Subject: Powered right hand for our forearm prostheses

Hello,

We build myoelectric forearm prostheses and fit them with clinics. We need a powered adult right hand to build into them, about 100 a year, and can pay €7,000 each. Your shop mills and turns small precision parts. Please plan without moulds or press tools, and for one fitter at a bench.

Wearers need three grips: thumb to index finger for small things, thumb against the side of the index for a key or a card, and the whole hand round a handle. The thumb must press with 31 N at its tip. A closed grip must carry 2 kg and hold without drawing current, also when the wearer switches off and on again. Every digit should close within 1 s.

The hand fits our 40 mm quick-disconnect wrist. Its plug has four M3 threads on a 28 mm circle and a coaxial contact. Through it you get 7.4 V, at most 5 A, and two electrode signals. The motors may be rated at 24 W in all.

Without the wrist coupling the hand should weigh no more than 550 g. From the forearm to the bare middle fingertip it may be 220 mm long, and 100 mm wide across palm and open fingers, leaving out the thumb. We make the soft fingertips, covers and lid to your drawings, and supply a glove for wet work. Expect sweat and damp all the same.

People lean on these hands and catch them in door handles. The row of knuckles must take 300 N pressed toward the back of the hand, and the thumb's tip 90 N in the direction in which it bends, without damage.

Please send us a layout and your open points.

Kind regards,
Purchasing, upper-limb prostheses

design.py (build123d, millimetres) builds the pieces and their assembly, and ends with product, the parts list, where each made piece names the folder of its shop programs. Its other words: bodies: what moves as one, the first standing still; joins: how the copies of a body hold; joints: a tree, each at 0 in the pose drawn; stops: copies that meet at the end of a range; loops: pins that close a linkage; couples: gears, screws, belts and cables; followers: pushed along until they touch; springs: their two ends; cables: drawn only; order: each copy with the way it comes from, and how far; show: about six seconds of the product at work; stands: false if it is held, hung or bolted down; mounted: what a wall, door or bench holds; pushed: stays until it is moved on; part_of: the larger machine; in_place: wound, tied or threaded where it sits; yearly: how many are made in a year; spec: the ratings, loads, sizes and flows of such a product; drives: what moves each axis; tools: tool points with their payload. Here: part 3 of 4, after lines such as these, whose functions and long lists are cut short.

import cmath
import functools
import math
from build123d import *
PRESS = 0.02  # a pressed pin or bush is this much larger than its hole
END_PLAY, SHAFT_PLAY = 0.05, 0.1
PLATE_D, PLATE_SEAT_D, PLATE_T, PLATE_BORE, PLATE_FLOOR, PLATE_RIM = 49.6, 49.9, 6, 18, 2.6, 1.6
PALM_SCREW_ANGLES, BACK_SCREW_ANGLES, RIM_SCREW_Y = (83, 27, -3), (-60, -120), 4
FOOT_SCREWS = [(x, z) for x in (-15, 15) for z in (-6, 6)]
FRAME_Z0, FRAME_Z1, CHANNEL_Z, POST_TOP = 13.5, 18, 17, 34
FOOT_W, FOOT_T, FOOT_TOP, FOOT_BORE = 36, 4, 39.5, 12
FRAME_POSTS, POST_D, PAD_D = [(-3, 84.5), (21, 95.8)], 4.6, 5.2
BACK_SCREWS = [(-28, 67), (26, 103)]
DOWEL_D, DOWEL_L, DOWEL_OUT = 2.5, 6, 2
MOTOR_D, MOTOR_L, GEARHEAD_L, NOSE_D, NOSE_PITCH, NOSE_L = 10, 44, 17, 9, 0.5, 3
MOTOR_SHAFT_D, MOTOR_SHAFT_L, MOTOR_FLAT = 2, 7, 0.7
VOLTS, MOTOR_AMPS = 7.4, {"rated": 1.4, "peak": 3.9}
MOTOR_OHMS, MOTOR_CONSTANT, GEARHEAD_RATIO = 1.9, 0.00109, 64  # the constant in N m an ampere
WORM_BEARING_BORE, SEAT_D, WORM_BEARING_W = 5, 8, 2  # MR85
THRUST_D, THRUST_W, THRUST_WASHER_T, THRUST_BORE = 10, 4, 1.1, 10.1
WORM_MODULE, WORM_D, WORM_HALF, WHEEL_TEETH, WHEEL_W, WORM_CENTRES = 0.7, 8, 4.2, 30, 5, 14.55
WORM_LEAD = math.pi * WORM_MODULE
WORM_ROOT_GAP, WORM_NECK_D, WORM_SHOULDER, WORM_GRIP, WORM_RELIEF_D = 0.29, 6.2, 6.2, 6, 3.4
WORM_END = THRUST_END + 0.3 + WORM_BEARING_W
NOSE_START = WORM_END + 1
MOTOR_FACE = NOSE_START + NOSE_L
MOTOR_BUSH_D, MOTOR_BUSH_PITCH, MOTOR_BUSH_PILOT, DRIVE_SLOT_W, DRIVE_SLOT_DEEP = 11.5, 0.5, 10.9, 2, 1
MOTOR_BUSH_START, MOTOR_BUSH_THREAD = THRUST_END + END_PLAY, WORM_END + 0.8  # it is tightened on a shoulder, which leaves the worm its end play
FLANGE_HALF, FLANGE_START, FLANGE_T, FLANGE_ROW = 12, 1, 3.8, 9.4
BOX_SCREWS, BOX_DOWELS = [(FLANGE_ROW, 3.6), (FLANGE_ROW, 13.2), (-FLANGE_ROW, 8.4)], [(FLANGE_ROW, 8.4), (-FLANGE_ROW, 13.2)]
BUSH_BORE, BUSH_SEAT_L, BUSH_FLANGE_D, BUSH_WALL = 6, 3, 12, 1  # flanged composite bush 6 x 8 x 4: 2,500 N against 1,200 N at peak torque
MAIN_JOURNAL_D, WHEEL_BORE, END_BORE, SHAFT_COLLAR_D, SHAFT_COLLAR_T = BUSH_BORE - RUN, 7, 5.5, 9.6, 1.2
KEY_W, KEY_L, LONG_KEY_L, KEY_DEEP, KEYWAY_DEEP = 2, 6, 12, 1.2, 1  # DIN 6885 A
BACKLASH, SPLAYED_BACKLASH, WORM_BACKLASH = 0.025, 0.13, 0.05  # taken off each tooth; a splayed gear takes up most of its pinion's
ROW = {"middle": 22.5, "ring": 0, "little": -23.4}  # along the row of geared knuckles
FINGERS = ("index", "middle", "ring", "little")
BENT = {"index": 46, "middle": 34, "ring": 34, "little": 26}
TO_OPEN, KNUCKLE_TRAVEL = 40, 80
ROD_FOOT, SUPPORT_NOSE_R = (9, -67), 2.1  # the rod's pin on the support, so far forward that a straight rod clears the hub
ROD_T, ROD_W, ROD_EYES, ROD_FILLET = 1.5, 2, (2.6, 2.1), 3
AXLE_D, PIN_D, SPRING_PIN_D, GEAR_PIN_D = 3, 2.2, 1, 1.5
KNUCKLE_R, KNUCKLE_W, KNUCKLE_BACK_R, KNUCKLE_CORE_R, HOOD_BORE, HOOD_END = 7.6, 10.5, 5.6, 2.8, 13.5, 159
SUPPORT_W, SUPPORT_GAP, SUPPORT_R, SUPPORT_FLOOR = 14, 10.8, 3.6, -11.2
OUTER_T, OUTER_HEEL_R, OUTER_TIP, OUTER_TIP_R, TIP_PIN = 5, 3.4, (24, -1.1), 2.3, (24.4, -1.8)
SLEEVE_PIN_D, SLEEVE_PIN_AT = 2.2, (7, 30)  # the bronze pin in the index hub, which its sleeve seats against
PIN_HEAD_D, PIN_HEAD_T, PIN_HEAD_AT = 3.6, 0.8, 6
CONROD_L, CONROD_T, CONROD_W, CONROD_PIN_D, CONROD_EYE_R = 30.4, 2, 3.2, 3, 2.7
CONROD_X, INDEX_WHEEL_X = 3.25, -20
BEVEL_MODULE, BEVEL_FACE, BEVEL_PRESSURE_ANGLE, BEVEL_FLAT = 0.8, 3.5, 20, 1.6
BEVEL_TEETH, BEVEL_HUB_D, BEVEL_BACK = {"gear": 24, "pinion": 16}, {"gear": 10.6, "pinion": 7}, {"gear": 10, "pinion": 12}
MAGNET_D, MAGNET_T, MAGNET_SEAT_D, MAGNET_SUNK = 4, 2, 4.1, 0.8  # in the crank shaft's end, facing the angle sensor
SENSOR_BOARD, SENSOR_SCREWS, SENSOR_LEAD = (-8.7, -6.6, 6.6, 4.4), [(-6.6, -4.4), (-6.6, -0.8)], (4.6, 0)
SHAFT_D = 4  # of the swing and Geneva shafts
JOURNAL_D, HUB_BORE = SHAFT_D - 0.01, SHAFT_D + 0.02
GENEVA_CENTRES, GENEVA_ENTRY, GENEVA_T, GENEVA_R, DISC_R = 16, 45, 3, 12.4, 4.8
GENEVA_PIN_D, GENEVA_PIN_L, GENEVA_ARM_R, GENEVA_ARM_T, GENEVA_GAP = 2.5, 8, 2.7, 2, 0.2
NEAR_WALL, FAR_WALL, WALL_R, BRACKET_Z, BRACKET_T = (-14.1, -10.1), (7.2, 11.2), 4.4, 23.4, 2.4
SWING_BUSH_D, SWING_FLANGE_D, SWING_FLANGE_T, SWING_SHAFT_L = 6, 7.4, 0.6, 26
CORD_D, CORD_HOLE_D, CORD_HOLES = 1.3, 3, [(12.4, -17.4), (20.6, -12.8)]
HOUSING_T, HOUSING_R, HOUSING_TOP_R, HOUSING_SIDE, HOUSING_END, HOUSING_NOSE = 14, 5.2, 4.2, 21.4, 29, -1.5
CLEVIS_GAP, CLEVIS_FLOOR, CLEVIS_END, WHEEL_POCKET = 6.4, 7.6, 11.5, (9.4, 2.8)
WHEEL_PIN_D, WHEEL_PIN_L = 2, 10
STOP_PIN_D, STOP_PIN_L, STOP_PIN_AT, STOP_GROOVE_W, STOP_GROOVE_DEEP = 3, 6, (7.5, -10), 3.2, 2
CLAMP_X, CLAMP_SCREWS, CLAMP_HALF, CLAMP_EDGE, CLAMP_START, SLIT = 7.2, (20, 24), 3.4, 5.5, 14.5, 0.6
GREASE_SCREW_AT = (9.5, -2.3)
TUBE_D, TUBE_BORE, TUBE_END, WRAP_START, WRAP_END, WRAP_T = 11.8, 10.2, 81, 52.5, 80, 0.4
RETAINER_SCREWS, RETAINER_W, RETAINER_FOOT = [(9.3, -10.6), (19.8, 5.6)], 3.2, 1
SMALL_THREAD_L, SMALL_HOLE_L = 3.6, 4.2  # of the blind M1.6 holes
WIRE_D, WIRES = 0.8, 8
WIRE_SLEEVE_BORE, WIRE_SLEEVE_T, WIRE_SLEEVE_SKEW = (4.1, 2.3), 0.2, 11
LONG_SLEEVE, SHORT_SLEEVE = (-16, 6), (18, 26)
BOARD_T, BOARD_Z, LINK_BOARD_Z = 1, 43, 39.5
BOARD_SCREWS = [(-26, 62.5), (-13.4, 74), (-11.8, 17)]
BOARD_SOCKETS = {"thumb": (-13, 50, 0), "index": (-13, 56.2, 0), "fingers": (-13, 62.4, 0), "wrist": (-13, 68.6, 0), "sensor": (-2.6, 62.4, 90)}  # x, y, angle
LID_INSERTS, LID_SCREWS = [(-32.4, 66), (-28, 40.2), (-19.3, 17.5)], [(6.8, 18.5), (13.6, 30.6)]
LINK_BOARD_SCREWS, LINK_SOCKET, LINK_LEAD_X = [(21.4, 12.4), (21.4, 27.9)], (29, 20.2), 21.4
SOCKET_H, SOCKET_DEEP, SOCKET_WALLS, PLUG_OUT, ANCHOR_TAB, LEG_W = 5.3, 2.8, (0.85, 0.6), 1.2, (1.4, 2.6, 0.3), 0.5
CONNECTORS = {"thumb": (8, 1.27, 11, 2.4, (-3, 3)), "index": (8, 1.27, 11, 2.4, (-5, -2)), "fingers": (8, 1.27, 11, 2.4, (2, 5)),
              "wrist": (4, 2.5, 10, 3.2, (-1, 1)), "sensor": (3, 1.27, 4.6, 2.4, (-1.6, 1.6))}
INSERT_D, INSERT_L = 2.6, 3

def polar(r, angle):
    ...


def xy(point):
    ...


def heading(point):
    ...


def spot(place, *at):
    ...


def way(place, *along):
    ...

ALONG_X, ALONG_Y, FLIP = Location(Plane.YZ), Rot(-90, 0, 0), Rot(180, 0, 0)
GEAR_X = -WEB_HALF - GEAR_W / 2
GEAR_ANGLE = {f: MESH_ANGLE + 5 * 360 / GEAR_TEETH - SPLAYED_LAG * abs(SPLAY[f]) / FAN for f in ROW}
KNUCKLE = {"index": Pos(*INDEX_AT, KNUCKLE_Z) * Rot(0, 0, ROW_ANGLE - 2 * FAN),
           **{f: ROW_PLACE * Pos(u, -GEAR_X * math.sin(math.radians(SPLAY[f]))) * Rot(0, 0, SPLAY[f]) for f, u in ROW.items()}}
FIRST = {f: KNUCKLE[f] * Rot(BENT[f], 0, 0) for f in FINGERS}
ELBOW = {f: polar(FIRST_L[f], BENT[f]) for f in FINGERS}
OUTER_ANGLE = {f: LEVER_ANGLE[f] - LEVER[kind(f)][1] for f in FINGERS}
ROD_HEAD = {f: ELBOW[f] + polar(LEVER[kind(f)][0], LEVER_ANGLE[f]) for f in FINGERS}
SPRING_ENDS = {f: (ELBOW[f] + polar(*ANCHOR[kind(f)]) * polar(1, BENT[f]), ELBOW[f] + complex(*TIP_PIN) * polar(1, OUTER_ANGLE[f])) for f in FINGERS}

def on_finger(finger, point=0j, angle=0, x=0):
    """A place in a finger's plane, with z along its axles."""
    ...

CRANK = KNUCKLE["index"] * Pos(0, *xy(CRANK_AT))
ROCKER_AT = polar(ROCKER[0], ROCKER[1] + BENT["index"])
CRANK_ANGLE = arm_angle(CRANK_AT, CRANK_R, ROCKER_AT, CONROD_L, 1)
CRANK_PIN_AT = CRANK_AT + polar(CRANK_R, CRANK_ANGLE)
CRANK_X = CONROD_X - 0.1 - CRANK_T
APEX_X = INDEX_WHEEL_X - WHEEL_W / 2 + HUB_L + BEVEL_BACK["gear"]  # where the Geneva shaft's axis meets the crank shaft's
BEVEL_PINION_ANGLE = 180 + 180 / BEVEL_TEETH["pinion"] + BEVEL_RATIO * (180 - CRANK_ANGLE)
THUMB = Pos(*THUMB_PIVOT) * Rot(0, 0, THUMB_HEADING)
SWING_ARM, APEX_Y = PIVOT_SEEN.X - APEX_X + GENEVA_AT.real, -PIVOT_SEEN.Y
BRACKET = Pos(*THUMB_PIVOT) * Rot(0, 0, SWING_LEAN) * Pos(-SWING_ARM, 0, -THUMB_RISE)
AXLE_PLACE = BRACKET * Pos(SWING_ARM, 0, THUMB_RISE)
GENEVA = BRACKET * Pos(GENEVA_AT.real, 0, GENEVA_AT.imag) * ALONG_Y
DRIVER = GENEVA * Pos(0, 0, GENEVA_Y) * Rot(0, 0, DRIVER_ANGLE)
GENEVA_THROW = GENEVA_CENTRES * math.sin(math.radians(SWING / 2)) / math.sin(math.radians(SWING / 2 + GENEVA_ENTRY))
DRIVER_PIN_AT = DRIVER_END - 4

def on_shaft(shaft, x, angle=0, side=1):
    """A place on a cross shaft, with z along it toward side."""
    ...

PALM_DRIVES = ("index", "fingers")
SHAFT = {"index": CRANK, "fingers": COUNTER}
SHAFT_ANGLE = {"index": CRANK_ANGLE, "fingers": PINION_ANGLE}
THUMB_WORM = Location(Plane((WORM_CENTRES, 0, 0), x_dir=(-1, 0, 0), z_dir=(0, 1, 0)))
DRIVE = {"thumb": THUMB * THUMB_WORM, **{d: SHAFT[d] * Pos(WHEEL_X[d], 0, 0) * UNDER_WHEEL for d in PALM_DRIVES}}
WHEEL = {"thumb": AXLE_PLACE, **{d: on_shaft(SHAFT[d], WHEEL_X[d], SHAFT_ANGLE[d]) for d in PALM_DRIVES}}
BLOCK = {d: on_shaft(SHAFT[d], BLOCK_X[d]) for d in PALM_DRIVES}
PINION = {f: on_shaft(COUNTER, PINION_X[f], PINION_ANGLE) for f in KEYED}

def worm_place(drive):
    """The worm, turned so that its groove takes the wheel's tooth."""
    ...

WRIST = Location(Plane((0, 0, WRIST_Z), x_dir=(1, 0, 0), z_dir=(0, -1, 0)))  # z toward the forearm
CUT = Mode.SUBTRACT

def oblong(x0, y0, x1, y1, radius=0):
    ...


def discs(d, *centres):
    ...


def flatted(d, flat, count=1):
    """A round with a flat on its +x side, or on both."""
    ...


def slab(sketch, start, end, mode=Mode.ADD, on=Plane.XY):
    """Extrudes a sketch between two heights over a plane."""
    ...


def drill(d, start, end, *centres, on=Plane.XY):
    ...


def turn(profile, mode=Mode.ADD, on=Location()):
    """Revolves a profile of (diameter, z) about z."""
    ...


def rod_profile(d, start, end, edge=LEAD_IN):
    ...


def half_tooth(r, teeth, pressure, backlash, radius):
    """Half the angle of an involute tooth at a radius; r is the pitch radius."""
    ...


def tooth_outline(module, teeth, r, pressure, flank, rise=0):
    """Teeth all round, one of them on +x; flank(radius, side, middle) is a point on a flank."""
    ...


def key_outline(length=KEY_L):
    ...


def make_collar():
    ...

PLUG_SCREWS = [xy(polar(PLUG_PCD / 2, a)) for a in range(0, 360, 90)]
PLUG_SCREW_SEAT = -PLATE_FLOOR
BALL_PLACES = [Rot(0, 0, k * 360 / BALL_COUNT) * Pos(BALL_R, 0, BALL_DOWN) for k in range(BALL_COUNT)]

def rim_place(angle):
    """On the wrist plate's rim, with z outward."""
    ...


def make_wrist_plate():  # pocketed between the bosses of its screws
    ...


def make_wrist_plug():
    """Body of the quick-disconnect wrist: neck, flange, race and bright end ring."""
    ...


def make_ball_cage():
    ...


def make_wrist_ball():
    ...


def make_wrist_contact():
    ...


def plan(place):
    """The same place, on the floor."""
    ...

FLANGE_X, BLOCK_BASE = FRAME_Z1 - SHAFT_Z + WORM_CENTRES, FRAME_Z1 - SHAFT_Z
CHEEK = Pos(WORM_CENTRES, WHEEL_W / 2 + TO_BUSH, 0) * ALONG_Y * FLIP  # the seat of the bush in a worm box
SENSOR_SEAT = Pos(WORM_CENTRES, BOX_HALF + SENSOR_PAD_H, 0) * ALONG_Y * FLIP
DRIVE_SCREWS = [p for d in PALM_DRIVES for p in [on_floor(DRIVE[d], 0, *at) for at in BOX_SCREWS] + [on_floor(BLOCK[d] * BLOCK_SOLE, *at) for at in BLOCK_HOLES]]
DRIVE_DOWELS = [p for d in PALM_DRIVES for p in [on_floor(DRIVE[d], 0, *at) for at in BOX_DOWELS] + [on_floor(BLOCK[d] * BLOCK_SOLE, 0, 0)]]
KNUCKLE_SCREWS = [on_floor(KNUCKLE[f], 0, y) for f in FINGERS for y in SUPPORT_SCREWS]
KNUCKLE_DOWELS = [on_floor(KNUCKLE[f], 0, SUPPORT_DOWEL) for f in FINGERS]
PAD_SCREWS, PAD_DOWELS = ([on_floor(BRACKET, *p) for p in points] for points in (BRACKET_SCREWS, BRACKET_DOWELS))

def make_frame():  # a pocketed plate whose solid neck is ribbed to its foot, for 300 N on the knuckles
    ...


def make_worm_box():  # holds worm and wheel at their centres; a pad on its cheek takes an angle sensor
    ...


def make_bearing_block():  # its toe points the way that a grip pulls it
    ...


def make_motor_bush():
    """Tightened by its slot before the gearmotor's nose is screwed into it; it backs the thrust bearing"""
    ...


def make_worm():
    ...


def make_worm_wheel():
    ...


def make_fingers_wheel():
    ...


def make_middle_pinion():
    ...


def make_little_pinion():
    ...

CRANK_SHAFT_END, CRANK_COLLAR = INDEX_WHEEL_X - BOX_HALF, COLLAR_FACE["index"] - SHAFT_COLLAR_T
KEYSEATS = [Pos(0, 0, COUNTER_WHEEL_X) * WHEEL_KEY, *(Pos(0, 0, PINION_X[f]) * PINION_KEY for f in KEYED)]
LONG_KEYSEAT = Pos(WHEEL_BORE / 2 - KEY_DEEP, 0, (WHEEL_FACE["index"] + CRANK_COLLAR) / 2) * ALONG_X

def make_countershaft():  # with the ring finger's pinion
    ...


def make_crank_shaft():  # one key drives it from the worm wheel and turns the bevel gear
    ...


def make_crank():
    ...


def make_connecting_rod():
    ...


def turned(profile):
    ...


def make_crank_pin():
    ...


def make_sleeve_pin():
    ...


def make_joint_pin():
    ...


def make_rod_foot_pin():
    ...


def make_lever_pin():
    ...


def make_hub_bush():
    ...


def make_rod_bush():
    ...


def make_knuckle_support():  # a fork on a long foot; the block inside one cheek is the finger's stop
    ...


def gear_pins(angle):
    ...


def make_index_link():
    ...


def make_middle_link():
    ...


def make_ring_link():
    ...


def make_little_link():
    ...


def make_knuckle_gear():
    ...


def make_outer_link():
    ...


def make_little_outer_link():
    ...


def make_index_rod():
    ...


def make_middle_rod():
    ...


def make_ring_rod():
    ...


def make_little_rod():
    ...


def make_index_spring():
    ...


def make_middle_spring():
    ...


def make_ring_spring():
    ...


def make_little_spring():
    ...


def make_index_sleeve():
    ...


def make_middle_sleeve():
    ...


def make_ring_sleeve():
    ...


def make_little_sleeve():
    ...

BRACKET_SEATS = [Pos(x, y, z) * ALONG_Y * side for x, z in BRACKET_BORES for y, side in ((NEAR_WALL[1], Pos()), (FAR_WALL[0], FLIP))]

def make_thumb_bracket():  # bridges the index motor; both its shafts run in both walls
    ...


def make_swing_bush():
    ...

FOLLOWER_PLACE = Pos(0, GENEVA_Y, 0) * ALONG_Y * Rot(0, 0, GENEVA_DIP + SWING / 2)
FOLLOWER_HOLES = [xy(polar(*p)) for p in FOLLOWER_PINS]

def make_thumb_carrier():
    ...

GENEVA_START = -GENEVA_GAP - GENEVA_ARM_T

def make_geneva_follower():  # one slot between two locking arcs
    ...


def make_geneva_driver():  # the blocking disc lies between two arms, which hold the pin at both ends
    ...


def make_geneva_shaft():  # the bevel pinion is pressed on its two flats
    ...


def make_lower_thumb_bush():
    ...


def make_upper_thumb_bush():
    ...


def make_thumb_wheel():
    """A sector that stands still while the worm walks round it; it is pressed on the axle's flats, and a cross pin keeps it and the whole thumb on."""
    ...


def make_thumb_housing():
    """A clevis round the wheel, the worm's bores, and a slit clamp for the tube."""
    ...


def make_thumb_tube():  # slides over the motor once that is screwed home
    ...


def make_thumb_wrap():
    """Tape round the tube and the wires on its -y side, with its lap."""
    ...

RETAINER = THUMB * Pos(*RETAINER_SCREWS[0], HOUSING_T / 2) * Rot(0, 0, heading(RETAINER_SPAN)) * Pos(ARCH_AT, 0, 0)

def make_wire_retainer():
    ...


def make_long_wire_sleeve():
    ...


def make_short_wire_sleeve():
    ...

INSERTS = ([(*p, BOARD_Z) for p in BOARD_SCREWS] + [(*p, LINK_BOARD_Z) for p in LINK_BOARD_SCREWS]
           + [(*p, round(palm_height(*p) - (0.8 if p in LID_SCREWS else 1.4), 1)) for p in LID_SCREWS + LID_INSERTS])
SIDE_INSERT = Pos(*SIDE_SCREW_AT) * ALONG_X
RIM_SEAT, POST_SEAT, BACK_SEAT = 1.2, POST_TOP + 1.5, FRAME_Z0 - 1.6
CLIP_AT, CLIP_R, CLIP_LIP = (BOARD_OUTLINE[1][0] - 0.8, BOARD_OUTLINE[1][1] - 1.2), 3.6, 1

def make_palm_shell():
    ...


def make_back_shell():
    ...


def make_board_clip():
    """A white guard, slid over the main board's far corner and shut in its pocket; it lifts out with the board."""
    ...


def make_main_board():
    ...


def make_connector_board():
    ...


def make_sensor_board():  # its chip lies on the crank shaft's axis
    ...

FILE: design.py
# ---- Bought parts
def make_gearmotor():
    """Motor, Hall sensors and gearhead; the pilot bears on the worm bearing's outer ring."""
    end, joint = MOTOR_FACE + MOTOR_L, MOTOR_FACE + GEARHEAD_L
    return turned([(0, NOSE_START + 4), (MOTOR_SHAFT_D + 0.06, NOSE_START + 4), (MOTOR_SHAFT_D + 0.06, NOSE_START), (6.8, NOSE_START), (6.8, WORM_END), (SEAT_D - 0.1, WORM_END),
                   (SEAT_D - 0.1, NOSE_START), (NOSE_D, NOSE_START), (NOSE_D, MOTOR_FACE), (MOTOR_D, MOTOR_FACE), (MOTOR_D, joint - 0.3), (MOTOR_D - 0.6, joint),
                   (MOTOR_D, joint + 0.3), (MOTOR_D, end - 0.5), (MOTOR_D - 1, end), (0, end)])


def make_gearmotor_shaft():
    with BuildPart() as shaft:
        slab(flatted(MOTOR_SHAFT_D, MOTOR_FLAT), WORM_END - MOTOR_SHAFT_L, WORM_END)
        slab(discs(MOTOR_SHAFT_D), WORM_END, NOSE_START + 4)
    return shaft.part


def make_worm_bearing_outer():
    """Outer ring, balls and cage; it lies below z = 0."""
    cage, ring, low = WORM_BEARING_BORE + 0.9, SEAT_D - 0.8, -WORM_BEARING_W
    return turned([(cage, low + 0.2), (ring, low + 0.2), (ring, low), (SEAT_D - 0.2, low), (SEAT_D, low + 0.1), (SEAT_D, -0.1), (SEAT_D - 0.2, 0), (ring, 0), (ring, -0.2), (cage, -0.2)])


def make_worm_bearing_inner():
    bore, low = WORM_BEARING_BORE, -WORM_BEARING_W
    return turned([(bore, low + 0.1), (bore + 0.2, low), (bore + 0.8, low), (bore + 0.8, 0), (bore + 0.2, 0), (bore, -0.1)])


def make_thrust_bearing_outer():
    """The housing washer."""
    bore = WORM_BEARING_BORE + 0.2
    return turned([(bore, THRUST_W - THRUST_WASHER_T), (THRUST_D, THRUST_W - THRUST_WASHER_T), (THRUST_D, THRUST_W), (bore, THRUST_W)])


def make_thrust_bearing_inner():
    """The shaft washer, on z = 0, with balls and cage."""
    bore, top = WORM_BEARING_BORE, THRUST_W - THRUST_WASHER_T
    return turned([(bore, 0), (THRUST_D - 0.2, 0), (THRUST_D - 0.2, THRUST_WASHER_T), (THRUST_D - 0.8, THRUST_WASHER_T), (THRUST_D - 0.8, top),
                   (bore + 0.4, top), (bore + 0.4, THRUST_WASHER_T), (bore, THRUST_WASHER_T)])


def bevel_wheel(name, mate):
    """Rim and hub of a straight bevel wheel, with its apex on the origin and its back toward +z. Points are radius + z j."""
    teeth, pressure = BEVEL_TEETH[name], math.radians(BEVEL_PRESSURE_ANGLE)
    pitch = complex(teeth, BEVEL_TEETH[mate]) * BEVEL_MODULE / 2
    up, toe = -1j * pitch / abs(pitch), 1 - BEVEL_FACE / abs(pitch)
    r = pitch.real / up.real  # of the spur gear that the back cone unrolls to
    tip, under = pitch + BEVEL_MODULE * up, pitch - 2 * BEVEL_MODULE * up

    def flank(z, radius, side, middle):
        point = pitch + (radius - r) * up
        return (*xy(polar(z * point.real / point.imag, middle + side * half_tooth(r, teeth / up.real, pressure, BACKLASH, radius) / up.real)), z)

    add(Solid.make_loft([tooth_outline(BEVEL_MODULE, teeth, r, pressure, functools.partial(flank, z)) for z in (toe * tip.imag - 0.5, under.imag + 0.5)], ruled=True))
    over = tip + 0.2 * up
    turn([(0, toe * under.imag), *((2 * p.real, p.imag) for p in (toe * under, toe * over, over, under)), (0, under.imag)], Mode.INTERSECT)
    slab(discs(BEVEL_HUB_D[name]), under.imag, BEVEL_BACK[name])


def make_bevel_gear():
    with BuildPart() as gear:
        bevel_wheel("gear", "pinion")
        slab(discs(BEVEL_HUB_D["gear"]), APEX_X - CRANK_COLLAR, BEVEL_BACK["gear"])
        drill(WHEEL_BORE, 0, BEVEL_BACK["gear"])
        slab(oblong(0, -KEY_W / 2, WHEEL_BORE / 2 + KEYWAY_DEEP, KEY_W / 2), 0, BEVEL_BACK["gear"], CUT)
    return gear.part


def make_bevel_pinion():
    with BuildPart() as gear:
        bevel_wheel("pinion", "gear")
        slab(flatted(JOURNAL_D - PRESS, BEVEL_FLAT - PRESS / 2, 2), 0, BEVEL_BACK["pinion"], CUT)
    return gear.part


def make_magnet():
    return turned(rod_profile(MAGNET_D, 0, MAGNET_T, 0.1))


def make_shaft_bush():
    """Its seat lies below z = 0, and its flange above."""
    return turned([(BUSH_BORE, -BUSH_SEAT_L), (SEAT_D - 0.4, -BUSH_SEAT_L), (SEAT_D, 0.6 - BUSH_SEAT_L), (SEAT_D, 0), (BUSH_FLANGE_D, 0), (BUSH_FLANGE_D, BUSH_WALL),
                   (BUSH_BORE + BUSH_WALL, BUSH_WALL), (BUSH_BORE, BUSH_WALL / 2)])


def parallel_key(length):
    with BuildPart() as key:
        slab(key_outline(length), 0, KEY_W)
    return key.part


def make_cord_knot():
    with BuildPart() as knot:
        Cylinder(CORD_D / 2, 3.5 * CORD_D)
        with Locations(*((0, 0, side * 0.4 * CORD_D) for side in (-1, 1))):
            Torus(0.9 * CORD_D, CORD_D / 2)
    return knot.part


def dowel(d, length):
    return turned(rod_profile(d, 0, length, d / 10))


def spring_pin(d, length):
    with BuildPart() as pin:
        turn(rod_profile(d, -length / 2, length / 2, d / 10))
        drill(0.6 * d, -length, length)
        slab(oblong(-0.06 * d, -d, 0.06 * d, 0), -length, length, CUT)
    return pin.part


def screw(standard, d, length):
    head, high, key = {("ISO4762", 1.6): (3, 1.6, 1.5), ("ISO4762", 2): (3.8, 2, 1.5), ("ISO4762", 2.5): (4.5, 2.5, 2), ("ISO4762", 3): (5.5, 3, 2.5),
                       ("ISO7380", 3): (5.7, 1.65, 2), ("ISO7045", 1.6): (3.2, 1.3, 0), ("ISO7045", 2): (4, 1.6, 0)}[standard, d]
    if standard == "ISO4762":
        top = [(d, 0), (head, 0), (head, 0.9 * high), (head - 0.15 * high, high)]
    else:
        top = [(d, 0), (head, 0), (head, 0.3 * high), (0.85 * head, 0.7 * high), (0.6 * head, high)]
    with BuildPart() as part:
        turn([(0, -length), (0.78 * d, -length), (d, 0.11 * d - length), *top, (0, high)])
        with BuildSketch(Plane.XY.offset(high)):
            if key:
                RegularPolygon(key / 2, 6, major_radius=False)
            else:
                Rectangle(d, d / 4)
                Rectangle(d / 4, d)
        extrude(amount=-0.45 * d, mode=CUT)
    return part.part


def make_grommet():
    bore, rim = FOOT_BORE - 4, FOOT_BORE + 2
    return turned([(bore, -1.5), (rim, -1.5), (rim, 0), (FOOT_BORE, 0), (FOOT_BORE, FOOT_T), (FOOT_BORE + 0.8, FOOT_T), (FOOT_BORE - 0.6, FOOT_T + 1.5), (bore, FOOT_T + 1.5)])


def make_insert():
    return turned([(1.6, -INSERT_L), (INSERT_D, -INSERT_L), (INSERT_D, 0), (1.6, 0)])


def socket_size(name):
    return [size + 2 * wall for size, wall in zip(CONNECTORS[name][2:4], SOCKET_WALLS)]

def anchor_tabs(name):
    """The middles of an upright socket's two solder anchors."""
    return [(side * (socket_size(name)[0] + ANCHOR_TAB[0]) / 2, 0) for side in (-1, 1)]


def centred(length, width):
    return oblong(-length / 2, -width / 2, length / 2, width / 2)


def socket_shell(name):
    """A keyed socket, with its mouth at z = 0."""
    _, _, length, thick, key = CONNECTORS[name]
    slab(centred(*socket_size(name)), -SOCKET_H, 0)
    slab(centred(length, thick), -SOCKET_DEEP, 0, CUT)
    slab(oblong(key[0], 0, key[1], thick), -SOCKET_DEEP, 0, CUT)


def upright_socket(name):
    with BuildPart() as socket:
        socket_shell(name)
        with Locations(*((*p, ANCHOR_TAB[2] / 2 - SOCKET_H) for p in anchor_tabs(name))):
            Box(*ANCHOR_TAB)
    return socket.part


def make_side_socket():
    ways, pitch, *_ = CONNECTORS["thumb"]
    with BuildPart() as socket:
        socket_shell("thumb")
        with Locations((0, (LEG_W - socket_size("thumb")[1]) / 2, -SOCKET_H)), GridLocations(pitch, 0, ways, 1):  # its solder legs
            Box(LEG_W, LEG_W, 3 * LEG_W)
    return socket.part


def lead_plug(name):
    _, _, length, thick, key = CONNECTORS[name]
    top, pitch = thick / 2 + SOCKET_WALLS[1], 3 * LEG_W
    with BuildPart() as plug:
        slab(centred(length, thick), -SOCKET_DEEP, 0)
        slab(oblong(key[0] + 0.1, 0, key[1] - 0.1, top), 0.1 - SOCKET_DEEP, 0)
        slab(centred(*socket_size(name)), 0, PLUG_OUT)
        with Locations((sum(key) / 2, top, 0)), GridLocations(pitch, 0, int((key[1] - key[0]) / pitch), 1):  # ribs for the fingers
            Box(LEG_W, LEG_W, 2 * PLUG_OUT)
    return plug.part


# ---- Where the copies go
GEARED = tuple(ROW)
DRIVES = tuple(DRIVE)
IN_PLANE = {f: on_finger(f, 0j, BENT[f]) for f in FINGERS}
OUTER = {f: on_finger(f, ELBOW[f], OUTER_ANGLE[f]) for f in FINGERS}
ROD = {f: on_finger(f, polar(*ROD_FOOT), heading(ROD_HEAD[f] - polar(*ROD_FOOT))) for f in FINGERS}
SPRING = {f: on_finger(f, a, heading(b - a)) * Pos(SPRING_PIN_D / 2, 0, 0) * ALONG_X for f, (a, b) in SPRING_ENDS.items()}
GENEVA_SHAFT = GENEVA * Rot(0, 0, BEVEL_PINION_ANGLE)
CROSS_PIN = DRIVER * Pos(0, 0, DRIVER_PIN_AT) * Rot(0, 0, -90) * ALONG_X
MAIN_SHAFT = {d: on_shaft(SHAFT[d], 0, SHAFT_ANGLE[d]) for d in PALM_DRIVES}
DOWELS = [(*p, z) for points, z in ((PAD_DOWELS, BRACKET_Z + DOWEL_OUT - DOWEL_L), (DRIVE_DOWELS, FRAME_Z1 + DOWEL_OUT - DOWEL_L), (KNUCKLE_DOWELS, FRAME_Z0)) for p in points]
WHEEL_PIN = AXLE_PLACE * ALONG_Y
SENSOR = DRIVE["index"] * SENSOR_SEAT * Pos(0, 0, -BOARD_T)
BUNDLE_RISE = WIRE_SLEEVE_BORE[1] / 2 + WIRE_SLEEVE_T
LONG_SLEEVE_PLACE = RETAINER * Rot(0, 0, -WIRE_SLEEVE_SKEW) * Pos(0, 0, BUNDLE_RISE)
SHORT_SLEEVE_PLACE = THUMB * Pos(WORM_CENTRES, 0, HOUSING_T / 2 + BUNDLE_RISE)
RIM_SCREWS = [WRIST * rim_place(a) * Pos(0, 0, RIM_SEAT) for a in PALM_SCREW_ANGLES + BACK_SCREW_ANGLES]
SOCKETS = {name: Pos(x, y, BOARD_Z - SOCKET_H) * Rot(0, 0, angle) * FLIP for name, (x, y, angle) in BOARD_SOCKETS.items()}
SIDE_SOCKET = Pos(*LINK_SOCKET, LINK_BOARD_Z + BOARD_T + socket_size("thumb")[1] / 2) * ALONG_X
CORDS = [[(19.8, 34.8, 42), (21, 34.6, 51), (31.5, 29.5, 61), (44, 27, 65), (53.5, 28.5, 60), (66, 32, 50), (73, 31, 44), (83, 32, 36), (97, 27, 22), (111, 16, 6)],
         [(18.2, 34.2, 42), (19.5, 33, 52), (31.5, 28, 61.5), (48, 25, 64), (58, 24, 54), (67, 29, 48), (78, 30, 40), (85, 23, 30), (93, 13, 20), (98, 15, 14)],
         [(33.6, 42, 37), (35.1, 41, 42.7), (39.5, 38.5, 46), (42.5, 37, 50.5), (46, 35, 57), (50, 26, 63), (49, 10, 56), (49, -7, 44), (47, -20, 32), (40, -33, 22), (37, -45, 12)],
         [(32, 41.6, 38), (33.6, 39.4, 44), (37, 36.8, 46), (40.5, 35, 51), (44, 33, 58), (46.5, 23, 63), (47, 9, 56), (48, -7, 46), (42, -23, 36), (33, -34, 28), (23, -36, 22)]]
KNOTS = [Location(Plane(cord[-1], z_dir=Vector(cord[-2]) - Vector(cord[-1]))) * Pos(0, 0, 1) for cord in CORDS]

if __name__ == "__main__":
    ball, motor, motor_shaft, motor_bush, worm = make_wrist_ball(), make_gearmotor(), make_gearmotor_shaft(), make_motor_bush(), make_worm()
    worm_box, block, shaft_bush, swing_bush, key, knot = make_worm_box(), make_bearing_block(), make_shaft_bush(), make_swing_bush(), parallel_key(KEY_L), make_cord_knot()
    gear, support, outer = make_knuckle_gear(), make_knuckle_support(), make_outer_link()
    hub_bush, rod_bush, joint_pin, insert, plug = make_hub_bush(), make_rod_bush(), make_joint_pin(), make_insert(), lead_plug("thumb")
    worm_rings, thrust_rings = (make_worm_bearing_outer(), make_worm_bearing_inner()), (make_thrust_bearing_outer(), make_thrust_bearing_inner())
    worm_seats = [DRIVE[d] * Pos(0, 0, z) for d in DRIVES for z in (WORM_BEARING_W - WORM_END, WORM_END)]
    thrust_seats = [DRIVE[d] * side * Pos(0, 0, WORM_SHOULDER) for d in DRIVES for side in (FLIP, Pos())]
    axle, locator, foot_pin, lever_pin = dowel(AXLE_D, 16), dowel(DOWEL_D, DOWEL_L), make_rod_foot_pin(), make_lever_pin()
    gear_pin, short_pin, anchor_pin, tip_pin = spring_pin(GEAR_PIN_D, 8), spring_pin(GEAR_PIN_D, 6), spring_pin(SPRING_PIN_D, 8), spring_pin(SPRING_PIN_D, OUTER_T)
    m3, m25, m2, m16, pan, button = screw("ISO4762", 3, 8), screw("ISO4762", 2.5, 8), screw("ISO4762", 2, 5), screw("ISO4762", 1.6, 5), screw("ISO7045", 1.6, 4), screw("ISO7380", 3, 8)
    clamp_screw, lid_screw = screw("ISO4762", 1.6, 6), screw("ISO7045", 1.6, 3)
    assembly = Compound(children=[
        WRIST * make_ball_cage(),  # Ball cage-1
        *[WRIST * place * ball for place in BALL_PLACES],  # Wrist ball
        WRIST * make_wrist_plug(),  # Wrist plug-1
        WRIST * make_wrist_contact(),  # Wrist contact-1
        WRIST * make_collar(),  # Collar-1
        WRIST * make_wrist_plate(),  # Wrist plate-1
        *[WRIST * Pos(*p, PLUG_SCREW_SEAT) * FLIP * m3 for p in PLUG_SCREWS],  # Wrist screw
        *[WRIST * Pos(*p, -PLATE_T - FOOT_T) * FLIP * m3 for p in FOOT_SCREWS],  # Wrist screw
        Location() * make_frame(),  # Frame-1
        WRIST * Pos(0, 0, -PLATE_T - FOOT_T) * make_grommet(),  # Grommet-1
        *[Pos(*p) * locator for p in DOWELS],  # Dowel
        *[DRIVE[d] * worm_box for d in PALM_DRIVES],  # Worm box
        *[BLOCK[d] * block for d in PALM_DRIVES],  # Bearing block
        *[Pos(*p, FRAME_Z0) * FLIP * m25 for p in DRIVE_SCREWS],  # Drive screw
        *[DRIVE[d] * motor_bush for d in DRIVES],  # Motor bush
        *[DRIVE[d] * motor for d in DRIVES],  # Gearmotor
        *[worm_place(d) * motor_shaft for d in DRIVES],  # Gearmotor shaft
        *[worm_place(d) * worm for d in DRIVES],  # Worm
        *[place * worm_rings[0] for place in worm_seats],  # Worm bearing outer
        *[place * worm_rings[1] for place in worm_seats],  # Worm bearing inner
        *[place * thrust_rings[0] for place in thrust_seats],  # Thrust bearing outer
        *[place * thrust_rings[1] for place in thrust_seats],  # Thrust bearing inner
        *[seat * shaft_bush for d in PALM_DRIVES for seat in (DRIVE[d] * CHEEK, BLOCK[d] * FLIP)],  # Shaft bush
        WHEEL["index"] * make_worm_wheel(),  # Worm wheel-1
        WHEEL["fingers"] * make_fingers_wheel(),  # Fingers wheel-1
        *[MAIN_SHAFT["fingers"] * seat * key for seat in KEYSEATS],  # Key
        MAIN_SHAFT["index"] * LONG_KEYSEAT * parallel_key(LONG_KEY_L),  # Long key-1
        MAIN_SHAFT["fingers"] * make_countershaft(),  # Countershaft-1
        PINION["middle"] * make_middle_pinion(),  # Middle pinion-1
        PINION["little"] * make_little_pinion(),  # Little pinion-1
        MAIN_SHAFT["index"] * make_crank_shaft(),  # Crank shaft-1
        on_shaft(CRANK, APEX_X, CRANK_ANGLE, -1) * make_bevel_gear(),  # Bevel gear-1
        on_shaft(CRANK, CRANK_SHAFT_END + MAGNET_SUNK, CRANK_ANGLE, -1) * make_magnet(),  # Magnet-1
        SENSOR * make_sensor_board(),  # Sensor board-1
        on_shaft(CRANK, CRANK_X, CRANK_ANGLE) * make_crank(),  # Crank-1
        on_finger("index", CRANK_PIN_AT, 0, CONROD_X + CONROD_T + END_PLAY) * make_crank_pin(),  # Crank pin-1
        on_finger("index", CRANK_PIN_AT, heading(ROCKER_AT - CRANK_PIN_AT), CONROD_X) * make_connecting_rod(),  # Connecting rod-1
        on_finger("index", ROCKER_AT, 0, KNUCKLE_W / 2) * FLIP * dowel(CONROD_PIN_D, 10),  # Rocker pin-1
        IN_PLANE["index"] * Pos(*xy(polar(*SLEEVE_PIN_AT))) * make_sleeve_pin(),  # Sleeve pin-1
        *[on_finger(f) * support for f in FINGERS],  # Knuckle support
        *[Pos(*p, FRAME_Z0) * FLIP * button for p in KNUCKLE_SCREWS],  # Support screw
        *[on_finger(f, x=-8) * axle for f in FINGERS],  # Knuckle axle
        *[ROD[f] * Pos(0, 0, -SUPPORT_W / 2) * foot_pin for f in FINGERS],  # Rod foot pin
        IN_PLANE["index"] * make_index_link(),  # Index link-1
        IN_PLANE["middle"] * make_middle_link(),  # Middle link-1
        IN_PLANE["ring"] * make_ring_link(),  # Ring link-1
        IN_PLANE["little"] * make_little_link(),  # Little link-1
        *[IN_PLANE[f] * hub_bush for f in FINGERS],  # Hub bush
        *[on_finger(f, 0j, GEAR_ANGLE[f], GEAR_X) * gear for f in GEARED],  # Knuckle gear
        *[on_finger(f, complex(*p), 0, -1) * gear_pin for f in GEARED for p in gear_pins(GEAR_ANGLE[f])],  # Gear pin
        FIRST["index"] * make_index_sleeve(),  # Index sleeve-1
        FIRST["middle"] * make_middle_sleeve(),  # Middle sleeve-1
        FIRST["ring"] * make_ring_sleeve(),  # Ring sleeve-1
        FIRST["little"] * make_little_sleeve(),  # Little sleeve-1
        *[OUTER[f] * Pos(0, 0, PIN_HEAD_AT) * joint_pin for f in FINGERS],  # Joint pin
        *[on_finger(f, SPRING_ENDS[f][0], OUTER_ANGLE[f]) * anchor_pin for f in FINGERS],  # Anchor pin
        *[OUTER[f] * outer for f in FINGERS[:3]],  # Outer link
        OUTER["little"] * make_little_outer_link(),  # Little outer link-1
        *[on_finger(f, ROD_HEAD[f], 0, -OUTER_T / 2) * lever_pin for f in FINGERS],  # Lever pin
        *[OUTER[f] * Pos(*TIP_PIN) * tip_pin for f in FINGERS],  # Tip pin
        ROD["index"] * Pos(0, 0, -ROD_T / 2) * make_index_rod(),  # Index rod-1
        ROD["middle"] * Pos(0, 0, -ROD_T / 2) * make_middle_rod(),  # Middle rod-1
        ROD["ring"] * Pos(0, 0, -ROD_T / 2) * make_ring_rod(),  # Ring rod-1
        ROD["little"] * Pos(0, 0, -ROD_T / 2) * make_little_rod(),  # Little rod-1
        *[ROD[f] * rod_bush for f in FINGERS],  # Rod bush
        SPRING["index"] * make_index_spring(),  # Index spring-1
        SPRING["middle"] * make_middle_spring(),  # Middle spring-1
        SPRING["ring"] * make_ring_spring(),  # Ring spring-1
        SPRING["little"] * make_little_spring(),  # Little spring-1
        BRACKET * make_thumb_bracket(),  # Thumb bracket-1
        *[Pos(*p, BRACKET_Z + BRACKET_T) * m25 for p in PAD_SCREWS],  # Bracket screw
        *[BRACKET * seat * swing_bush for seat in BRACKET_SEATS],  # Swing bush
        BRACKET * ALONG_Y * Pos(0, 0, FAR_WALL[1] - SWING_SHAFT_L) * dowel(SHAFT_D, SWING_SHAFT_L),  # Swing shaft-1
        BRACKET * make_thumb_carrier(),  # Thumb carrier-1
        BRACKET * FOLLOWER_PLACE * make_geneva_follower(),  # Geneva follower-1
        *[BRACKET * FOLLOWER_PLACE * Pos(*p, GENEVA_T) * short_pin for p in FOLLOWER_HOLES],  # Follower pin
        GENEVA_SHAFT * make_geneva_shaft(),  # Geneva shaft-1
        GENEVA_SHAFT * Pos(0, 0, APEX_Y) * FLIP * make_bevel_pinion(),  # Bevel pinion-1
        DRIVER * make_geneva_driver(),  # Geneva driver-1
        DRIVER * Pos(GENEVA_THROW, 0, GENEVA_START) * dowel(GENEVA_PIN_D, GENEVA_PIN_L),  # Geneva pin-1
        CROSS_PIN * gear_pin,  # Cross pin-1
        AXLE_PLACE * Pos(*xy(polar(*STOP_PIN_AT)), STOP_GROOVE_DEEP - 0.2 - HOUSING_T / 2) * FLIP * dowel(STOP_PIN_D, STOP_PIN_L),  # Stop pin-1
        AXLE_PLACE * make_thumb_wheel(),  # Thumb wheel-1
        WHEEL_PIN * spring_pin(WHEEL_PIN_D, WHEEL_PIN_L),  # Wheel pin-1
        THUMB * make_thumb_housing(),  # Thumb housing-1
        THUMB * make_lower_thumb_bush(),  # Lower thumb bush-1
        THUMB * make_upper_thumb_bush(),  # Upper thumb bush-1
        THUMB * Pos(*GREASE_SCREW_AT, HOUSING_T / 2) * screw("ISO7045", 2, 3),  # Grease screw-1
        DRIVE["thumb"] * make_thumb_tube(),  # Thumb tube-1
        THUMB * Pos(WORM_CENTRES, 0, 0) * ALONG_Y * make_thumb_wrap(),  # Thumb wrap-1
        *[THUMB * Pos(CLAMP_X, y, CLAMP_HALF) * clamp_screw for y in CLAMP_SCREWS],  # Clamp screw
        SHORT_SLEEVE_PLACE * make_short_wire_sleeve(),  # Short wire sleeve-1
        LONG_SLEEVE_PLACE * make_long_wire_sleeve(),  # Long wire sleeve-1
        RETAINER * make_wire_retainer(),  # Wire retainer-1
        *[THUMB * Pos(*p, HOUSING_T / 2 + RETAINER_FOOT) * pan for p in RETAINER_SCREWS],  # Pan screw
        Location() * make_palm_shell(),  # Palm shell-1
        Location() * make_back_shell(),  # Back shell-1
        *[place * m2 for place in RIM_SCREWS + [Pos(*p, BACK_SEAT) * FLIP for p in BACK_SCREWS]],  # Shell screw
        *[Pos(*p, POST_SEAT) * m16 for p in FRAME_POSTS],  # Pad screw
        *[place * insert for place in [*(Pos(*p) for p in INSERTS), SIDE_INSERT]],  # Insert
        *[Pos(x, y, z + BOARD_T) * pan for x, y, z in INSERTS if (x, y) in BOARD_SCREWS + LINK_BOARD_SCREWS],  # Pan screw
        *[SENSOR * Pos(*p) * FLIP * pan for p in SENSOR_SCREWS],  # Pan screw
        *[Pos(x, y, z) * lid_screw for x, y, z in INSERTS if (x, y) in LID_SCREWS],  # Lid screw
        SIDE_INSERT * lid_screw,  # Lid screw-3
        Pos(0, 0, BOARD_Z) * make_main_board(),  # Main board-1
        Pos(*CLIP_AT, BOARD_Z) * make_board_clip(),  # Board clip-1
        Pos(0, 0, LINK_BOARD_Z) * make_connector_board(),  # Connector board-1
        SOCKETS["thumb"] * upright_socket("thumb"),  # Socket-1
        SOCKETS["index"] * upright_socket("index"),  # Index socket-1
        SOCKETS["fingers"] * upright_socket("fingers"),  # Fingers socket-1
        SOCKETS["wrist"] * upright_socket("wrist"),  # Supply socket-1
        SOCKETS["sensor"] * upright_socket("sensor"),  # Sensor socket-1
        SIDE_SOCKET * make_side_socket(),  # Side socket-1
        *[place * plug for place in (SOCKETS["thumb"], SIDE_SOCKET)],  # Plug
        SOCKETS["index"] * lead_plug("index"),  # Index plug-1
        SOCKETS["fingers"] * lead_plug("fingers"),  # Fingers plug-1
        SOCKETS["wrist"] * lead_plug("wrist"),  # Supply plug-1
        SOCKETS["sensor"] * lead_plug("sensor"),  # Sensor plug-1
        *[place * knot for place in KNOTS],  # Cord knot
    ])


# ---- The product
def c(piece, *numbers):
    return [f"{piece}-{n}" for n in numbers or (1,)]


def upto(piece, last, first=1):
    return c(piece, *range(first, last + 1))


def rings(bearing, *numbers):
    return c(f"{bearing} outer", *numbers) + c(f"{bearing} inner", *numbers)


def put(copies, place=None, along=(0, 0, 1), travel=30):
    step = {"put": [copies] if isinstance(copies, str) else copies}
    return step if place is None else {**step, "from": way(place, *along), "travel": travel}


def hinge(name, on, moves, place, limits=None, **more):
    return {"name": name, "type": "hinge", "on": on, "moves": moves, "at": place.position, "axis": way(place, 0, 0, 1), **({"range": limits} if limits else {}), **more}


def thread(male, d, pitch, start, end):
    return {"male": male, "d": d, "pitch": pitch, "from": list(start), "to": list(end)}


def made(material, finish, *names, **more):
    return {name: {"folder": name.lower().replace(" ", "_"), "material": material, "finish": finish, **more} for name in names}


def each(noun):
    return [f"{f.title()} {noun}" for f in FINGERS]


def bought(name, material, finish, grams, **more):
    return {"bought": name, "material": material, "finish": finish, "grams": grams, **more}


def cable(d, finish, stations):
    points = [Vector(p) for _, p in stations]
    ways = [(points[min(k + 1, len(points) - 1)] - p).normalized() if k == 0 else (p - points[k - 1]).normalized() if k == len(points) - 1
            else ((points[k + 1] - p).normalized() + (p - points[k - 1]).normalized()).normalized() for k, p in enumerate(points)]
    return {"d": d, "finish": finish, "through": [[body, p, w] for (body, _), p, w in zip(stations, points, ways)]}


def in_hand(*points):
    return [("hand", p) for p in points]


WIRE_RUN = [(12.5, 14), (9.3, 9.8)]
COIL_AT, COIL_R, COIL_FALL, COIL_ANGLES = (44.5, 20.5, 57.5), 6.8, 8, range(35, -446, -40)  # 78 mm of free wire or more, where the thumb's travel takes 57 at most
WIRE_COIL = [Vector(44, 25, 60.8), *(Vector(COIL_AT) + Vector(*xy(polar(COIL_R, a)), COIL_FALL * (a - COIL_ANGLES[0]) / 360) for a in COIL_ANGLES), Vector(39, 17.5, 43.5)]


def thumb_wire(k):
    """From the motor's back, out of the tube's tip, under the wrap, through both sleeves and a slack coil to the plug."""
    across, column, layer = k - (WIRES - 1) / 2, (k // 2 - 1.5) * WIRE_D, (k % 2 - 0.5) * WIRE_D
    up, aside = xy(polar(TUBE_D / 2 + 0.6, 7.4 * across))
    x = WORM_CENTRES + aside
    run = [spot(THUMB, *p) for p in ((x, MOTOR_FACE + MOTOR_L, up - 5.2), (x, TUBE_END - 3, up - 5.2), (x, TUBE_END + 0.2, up - 5.2), (x, TUBE_END + 2.2, up - 2.6),
                                     (x, TUBE_END + 0.2, up), (x, TUBE_END - 3, up), (x, WRAP_START, up))]
    bundle = ([spot(SHORT_SLEEVE_PLACE, 0, y, 0) for y in (HOUSING_END + 1, *SHORT_SLEEVE[::-1], SHORT_SLEEVE[0] - 1)] + [spot(THUMB, *p, HOUSING_T / 2 + BUNDLE_RISE) for p in WIRE_RUN]
              + [spot(LONG_SLEEVE_PLACE, 0, y, 0) for y in (LONG_SLEEVE[1] + 1.5, *LONG_SLEEVE[::-1], LONG_SLEEVE[0] - 1.5)] + WIRE_COIL)
    for before, p, after in zip([run[-1]] + bundle, bundle, bundle[1:] + [SIDE_SOCKET.position]):
        run.append(p + Vector(0, 0, 1).cross((after - p).normalized() + (p - before).normalized()).normalized() * column + Vector(0, 0, layer))
    run += [spot(SIDE_SOCKET, -CONNECTORS["thumb"][1] * across, 0, PLUG_OUT + z) for z in (3.5, 0)]
    free = len(run) - len(WIRE_COIL) - 2
    return cable(WIRE_D, "#c4203f plastic", [("thumb", p) for p in run[:free]] + in_hand(*run[free:]))


def to_socket(name, *points):
    """A flat lead that comes up into its plug from the key's side."""
    return in_hand(*points, *(spot(SOCKETS[name], 0, aside, PLUG_OUT + down) for aside, down in ((4.5, 5), (1.3, 3.7), (0, 0.6), (0, 0))))


def service_loop(x, y, z, r=4):
    """One turn of spare lead, so that the main board lifts 25 mm to be unplugged."""
    return [(x - k / 4, y + r * math.sin(k * math.pi / 4), z + r - r * math.cos(k * math.pi / 4)) for k in range(9)]


def tie_cord(k):
    """Knotted under a hole in the thumb bracket."""
    return in_hand(*(spot(plan(BRACKET), *CORD_HOLES[k // 2], BRACKET_Z + z) + Vector(0.7 - 1.4 * (k % 2), 0, 0) for z in (-0.5, 6)), *CORDS[k])


def motor_tail(drive):
    """A motor's lead leaves the middle of its end cap, and turns up out of the frame's window."""
    return [spot(DRIVE[drive], up, 0, MOTOR_FACE + MOTOR_L + back) for up, back in ((0, 0), (0, 0.4), (0.9, 2.6), (3.2, 3.6), (5.8, 2.6), (7.2, -1.5))]


def sleeve_tie():
    """Two turns of fine wire round the long sleeve, where it leaves the retainer."""
    half, high = (size / 2 + WIRE_SLEEVE_T + 0.2 for size in WIRE_SLEEVE_BORE)
    return [("thumb", spot(LONG_SLEEVE_PLACE, half * math.cos(k * math.pi / 4), -RETAINER_W + 0.6 - k / 10, high * math.sin(k * math.pi / 4))) for k in range(17)]


UP, DOWN, WORLD = (0, 0, 1), (0, 0, -1), Location()
STEEL, BRIGHT, ANODISED, BLACK, DARK = "stainless steel 304", "#c4c6c8 anodised aluminium", "#1c1c1e anodised aluminium", "#1e1e20 plastic", "blackened steel"
MOTOR = "brushless DC motor 10 mm, 7.4 V 8 W, with Hall commutation and 64:1 gearhead"
COUPLING = "prosthetic quick-disconnect wrist 40 mm with ball cage, detent brake and coaxial contact"
OUTERS = c("Outer link", 1, 2, 3) + c("Little outer link")
GEAR_PINS = {f: upto("Gear pin", 3 * k + 3, 3 * k + 1) for k, f in enumerate(GEARED)}
KNUCKLE_RANGE = [-TO_OPEN, KNUCKLE_TRAVEL - TO_OPEN]
OPEN_HAND = {"middle knuckle": -TO_OPEN, "index crank": -52}
# The worms run in PTFE-filled polyglycol gear grease, friction 0.09 to 0.10: they lock themselves, and pass 45% of the work.
WORM_PEAK, WORM_RATED = 2.5, 0.9  # 0.2 and 0.07 N m at the gearhead, 30:1 at 42% with the bushes
# 41,500 rpm and 6.6 W at rated torque give 129 degrees a second; unloaded, a finger closes in 0.42 s. The gearheads run so fast only for such bursts, and are wearing parts.
WORM_SPEED = int(math.degrees((VOLTS - MOTOR_AMPS["rated"] * MOTOR_OHMS) / MOTOR_CONSTANT) / GEARHEAD_RATIO / WHEEL_TEETH)
BEVELS = "of a matched straight bevel set, module 0.8, 24 and 16 teeth, case-hardened"
MATED = {"thumb": ("Socket", "Plug"), "index": ("Index socket", "Index plug"), "fingers": ("Fingers socket", "Fingers plug"),
         "wrist": ("Supply socket", "Supply plug"), "sensor": ("Sensor socket", "Sensor plug")}
CODINGS = {**{d: f"MiniBridge, 8 ways, 1.27 pitch, 4.8 A a way, keyed, coding {code}" for d, code in zip(DRIVES, "ABC")},
           "wrist": "for power, 4 ways, 2.5 pitch, 8 A a way, keyed", "sensor": "MiniBridge, 3 ways, 1.27 pitch, keyed"}
MAIN_SOCKETS, MAIN_PLUGS = ([f"{name}-1" for name in names] for names in zip(*MATED.values()))


def finger_bodies(n, f):
    name = f.title()
    drive = c("Knuckle gear", n - 1) + GEAR_PINS[f] if f in GEARED else ["Rocker pin-1", "Sleeve pin-1"]
    return {f: [f"{name} link-1", f"{name} sleeve-1", f"Hub bush-{n}", f"Joint pin-{n}", f"Anchor pin-{n}", *drive],
            f"{f} tip": [OUTERS[n - 1], f"Lever pin-{n}", f"Tip pin-{n}", f"{name} spring-1"], f"{f} rod": [f"{name} rod-1", f"Rod bush-{n}"]}


def finger_presses(n, f):
    link, support = f"{f.title()} link-1", f"Knuckle support-{n}"
    drive = [(p, host) for p in GEAR_PINS[f] for host in (link, f"Knuckle gear-{n - 1}")] if f in GEARED else [("Rocker pin-1", link), ("Sleeve pin-1", link)]
    return [(f"Hub bush-{n}", link), (f"Joint pin-{n}", link), (f"Anchor pin-{n}", link), (f"Lever pin-{n}", OUTERS[n - 1]), (f"Tip pin-{n}", OUTERS[n - 1]),
            (f"Rod bush-{n}", f"{f.title()} rod-1"), (f"Knuckle axle-{n}", support), (f"Rod foot pin-{n}", support), *drive]


def finger_steps(n, f):
    name, side = f.title(), on_finger(f)
    drive = [put(f"Knuckle gear-{n - 1}", side, DOWN), put(GEAR_PINS[f], side, DOWN)] if f in GEARED else [put(["Rocker pin-1", "Sleeve pin-1"], side), put("Connecting rod-1", side)]
    return [{"group": f"{f} tip", "steps": [put(OUTERS[n - 1]), put(f"{name} rod-1", ROD[f], (-1, 0, 0)), put([f"Lever pin-{n}", f"Tip pin-{n}"], side)]},
            {"group": f, "steps": [put(f"{name} link-1"), put([f"Hub bush-{n}", f"Anchor pin-{n}"], side), *drive, put(f"{name} sleeve-1", FIRST[f], (0, 1, 0), 75),
                                   {"put": [f"@{f} tip"], "path": [way(ROD[f], 10, 0, 0), way(ROD[f], 20, -1.2, 0), way(ROD[f], 55, -1.2, 0)]},
                                   put(f"Joint pin-{n}", side), put(f"Rod bush-{n}", side),
                                   put(f"Knuckle support-{n}", WORLD, DOWN), put([f"Knuckle axle-{n}", f"Rod foot pin-{n}"], side), put(f"{name} spring-1", SPRING[f], (-1, 0, 0), 15)]},
            put(f"@{f}", KNUCKLE[f], (0, 1, 0), 70), put(f"Dowel-{len(DOWELS) - len(FINGERS) + n}", WORLD, DOWN), put(c("Support screw", 2 * n - 1, 2 * n), WORLD, DOWN)]


def motor_copies(n):
    return [f"Gearmotor-{n}", f"Gearmotor shaft-{n}"]


def bush_steps(n, d):
    return {"group": f"{d} bush", "steps": [put(f"Motor bush-{n}"), put(rings("Worm bearing", 2 * n), DRIVE[d], DOWN, 12)]}


def far_bearing_steps(n, d):
    return [put(rings(bearing, 2 * n - 1), DRIVE[d], UP, 45) for bearing in ("Worm bearing", "Thrust bearing")]


def worm_steps(n, d):
    """The worm is wound in past its wheel, the slotted bush shuts its bore."""
    return [{**put(f"Worm-{n}", DRIVE[d], UP, 45), "lead": WORM_LEAD, "at": DRIVE[d].position}, put(rings("Thrust bearing", 2 * n), DRIVE[d]),
            put(f"@{d} bush", DRIVE[d]), put(motor_copies(n), DRIVE[d])]

def palm_drive_steps(n, d):
    """Each drive is built and run on the bench, and then set on its dowels as one."""
    k, side, geared = n - 1, MAIN_SHAFT[d], d == "fingers"
    seat = [put("Key-1", side, (1, 0, 0), 10)] if geared else [put("Magnet-1", side, DOWN), put("Long key-1", side, (1, 0, 0), 10), put("Bevel gear-1", side, DOWN)]
    right = [put("Key-2", side, (1, 0, 0), 10), put("Middle pinion-1", side)] if geared else [put("Crank-1", side)]
    left = [put("Key-3", side, (1, 0, 0), 10), put("Little pinion-1", side, DOWN)] if geared else [put("Sensor board-1", side, DOWN), put(c("Pan screw", 8, 9), side, DOWN)]
    return [bush_steps(n, d), {"group": f"{d} block", "steps": [put(f"Bearing block-{k}"), put(f"Shaft bush-{2 * k}", side, DOWN)]},
            {"group": f"{d} shaft", "steps": [put(SHAFTS[d]), *seat, put("Fingers wheel-1" if geared else "Worm wheel-1", side, DOWN), put(f"@{d} block", side), *right]},
            {"group": f"{d} drive", "steps": [put(f"Worm box-{k}"), put(f"Shaft bush-{2 * k - 1}", side), *far_bearing_steps(n, d), put(f"@{d} shaft", side, UP, 40), *left, *worm_steps(n, d)]},
            put(f"@{d} drive", WORLD, UP, 40), put(upto("Drive screw", 5 * k, 5 * k - 4), WORLD, DOWN)]


def bush_thread(on=WORLD):
    return thread(False, MOTOR_BUSH_D, MOTOR_BUSH_PITCH, spot(on, 0, 0, MOTOR_FACE), spot(on, 0, 0, WORM_END))


HOUSING_THREADS = [bush_thread(THUMB_WORM), thread(False, 2, 0.4, (*GREASE_SCREW_AT, HOUSING_T / 2), (*GREASE_SCREW_AT, WHEEL_POCKET[1])),
                   *[thread(False, 1.6, 0.35, (CLAMP_X, y, -SLIT / 2), (CLAMP_X, y, -CLAMP_HALF)) for y in CLAMP_SCREWS],
                   *[thread(False, 1.6, 0.35, (*p, HOUSING_T / 2), (*p, HOUSING_T / 2 - SMALL_THREAD_L)) for p in RETAINER_SCREWS]]
BOX_THREADS = [bush_thread(), *[thread(False, 2.5, 0.45, (FLANGE_X, *p), (FLANGE_X + FLANGE_T, *p)) for p in BOX_SCREWS],
               *[thread(False, 1.6, 0.35, spot(SENSOR_SEAT, *p), spot(SENSOR_SEAT, *p, SMALL_THREAD_L)) for p in SENSOR_SCREWS]]
MOTOR_BUSH_THREADS = [thread(True, MOTOR_BUSH_D, MOTOR_BUSH_PITCH, (0, 0, MOTOR_FACE), (0, 0, MOTOR_BUSH_THREAD)), thread(False, NOSE_D, NOSE_PITCH, (0, 0, MOTOR_FACE), (0, 0, NOSE_START))]
NUMBERED = list(enumerate(FINGERS, 1))
SHAFTS = {"index": "Crank shaft-1", "fingers": "Countershaft-1"}
ALL_INSERTS = upto("Insert", len(INSERTS) + 1)
PRESSED = ([pair for n, f in NUMBERED for pair in finger_presses(n, f)]
           + [(hub, SHAFTS["index"]) for hub in ("Worm wheel-1", "Bevel gear-1", "Crank-1")] + [(hub, SHAFTS["fingers"]) for hub in ("Fingers wheel-1", "Middle pinion-1", "Little pinion-1")]
           + list(zip(upto("Shaft bush", 4), ["Worm box-1", "Bearing block-1", "Worm box-2", "Bearing block-2"]))
           + list(zip(c("Worm bearing outer", 2, 4, 6), upto("Motor bush", 3)))  # the far ones float, as the thrust bearings locate the worms
           + [(bush, "Thumb bracket-1") for bush in upto("Swing bush", 4)] + [(pin, "Frame-1") for pin in upto("Dowel", len(DOWELS))]
           + [(pin, host) for pin in c("Follower pin", 1, 2) for host in ("Geneva follower-1", "Thumb carrier-1")]
           + [(insert, "Palm shell-1") for insert in ALL_INSERTS]  # knurled and melted in
           + list(zip([*MAIN_PLUGS, "Plug-2"], [*MAIN_SOCKETS, "Side socket-1"]))  # held by their contacts and a friction lock
           + [("Wrist contact-1", "Wrist plug-1")]  # comes fixed in the coupling
           + [("Lower thumb bush-1", "Thumb housing-1"), ("Upper thumb bush-1", "Thumb housing-1"), ("Swing shaft-1", "Thumb carrier-1"), ("Stop pin-1", "Thumb carrier-1"),
              ("Crank pin-1", "Crank-1"), ("Geneva pin-1", "Geneva driver-1"), ("Cross pin-1", "Geneva driver-1"), ("Cross pin-1", "Geneva shaft-1"),
              ("Bevel pinion-1", "Geneva shaft-1"), ("Thumb wheel-1", "Thumb carrier-1"), ("Wheel pin-1", "Thumb wheel-1"), ("Wheel pin-1", "Thumb carrier-1")])

product = {
    "name": "Three-motor prosthetic hand",
    "yearly": 100,
    "part_of": "myoelectric forearm prosthesis",
    "stands": False,
    "mounted": ["Ball cage-1"],
    "pieces": {
        **made("aluminium 7075-T6", BRIGHT, *each("link"), "Outer link", "Little outer link", "Thumb tube", "Wire retainer"),
        **made("aluminium 7075-T6", BRIGHT, "Thumb housing", threads=HOUSING_THREADS),
        **made("aluminium 7075-T6", ANODISED, "Frame", "Knuckle support", "Bearing block", "Thumb bracket", "Wrist plate"),
        **made("aluminium 7075-T6", ANODISED, "Worm box", threads=BOX_THREADS),
        **made("PA12", BLACK, "Palm shell", "Back shell", "Collar", *each("sleeve")),
        **made("PA12", "white plastic", "Board clip"),
        **made("alloy steel 42CrMo4", "steel", "Geneva driver", "Crank", "Crank pin", "Rod foot pin", "Lever pin"),
        **made("alloy steel 42CrMo4", DARK, "Crank shaft", "Geneva shaft", "Geneva follower", "Thumb carrier"),
        **made("case-hardening steel 16MnCr5", "steel", "Worm"),
        **made("case-hardening steel 16MnCr5", DARK, "Countershaft", "Knuckle gear"),
        **made("case-hardening steel 16MnCr5", "brass", "Middle pinion", "Little pinion"),
        **made("stainless steel 303", "stainless steel", "Joint pin"),
        **made("stainless steel 303", "stainless steel", "Motor bush", threads=MOTOR_BUSH_THREADS),
        **made("stainless spring steel 301", "stainless steel", "Connecting rod", *each("rod")),
        **made(STEEL, "stainless steel", *each("spring")),
        **made("phosphor bronze", "bronze", "Worm wheel", "Fingers wheel", "Thumb wheel", "Hub bush", "Rod bush", "Swing bush", "Lower thumb bush", "Upper thumb bush", "Sleeve pin"),
        **made("FR4", "black", "Main board"),
        **made("FR4", "green", "Connector board", "Sensor board"),
        "Wrist plug": bought(COUPLING, STEEL, "stainless steel", 52, threads=[thread(False, 3, 0.5, (*p, 0), (*p, 6)) for p in PLUG_SCREWS]),
        "Ball cage": bought(COUPLING, "acetal (POM)", BLACK, 5),
        "Wrist ball": bought(COUPLING, STEEL, "chrome", 0.11),
        "Wrist contact": bought(COUPLING, "PA6", BLACK, 5),
        "Gearmotor": bought(MOTOR, STEEL, "stainless steel", 20, threads=[thread(True, NOSE_D, NOSE_PITCH, (0, 0, MOTOR_FACE), (0, 0, NOSE_START))]),
        "Gearmotor shaft": bought(MOTOR, STEEL, "stainless steel", 0.3),
        **{f"{name} {ring}": bought(sold, STEEL, "stainless steel", grams) for name, sold, shares in
           (("Worm bearing", "ball bearing MR85, 5 x 8 x 2", (0.2, 0.1)), ("Thrust bearing", "thrust ball bearing F5-10M, 5 x 10 x 4", (0.5, 0.9)))
           for ring, grams in zip(("outer", "inner"), shares)},
        "Shaft bush": bought("flanged composite bush 6 x 8 x 4, flange 12", "mild steel strip with sintered bronze and PTFE lining", "tin-plated steel", 1.13),
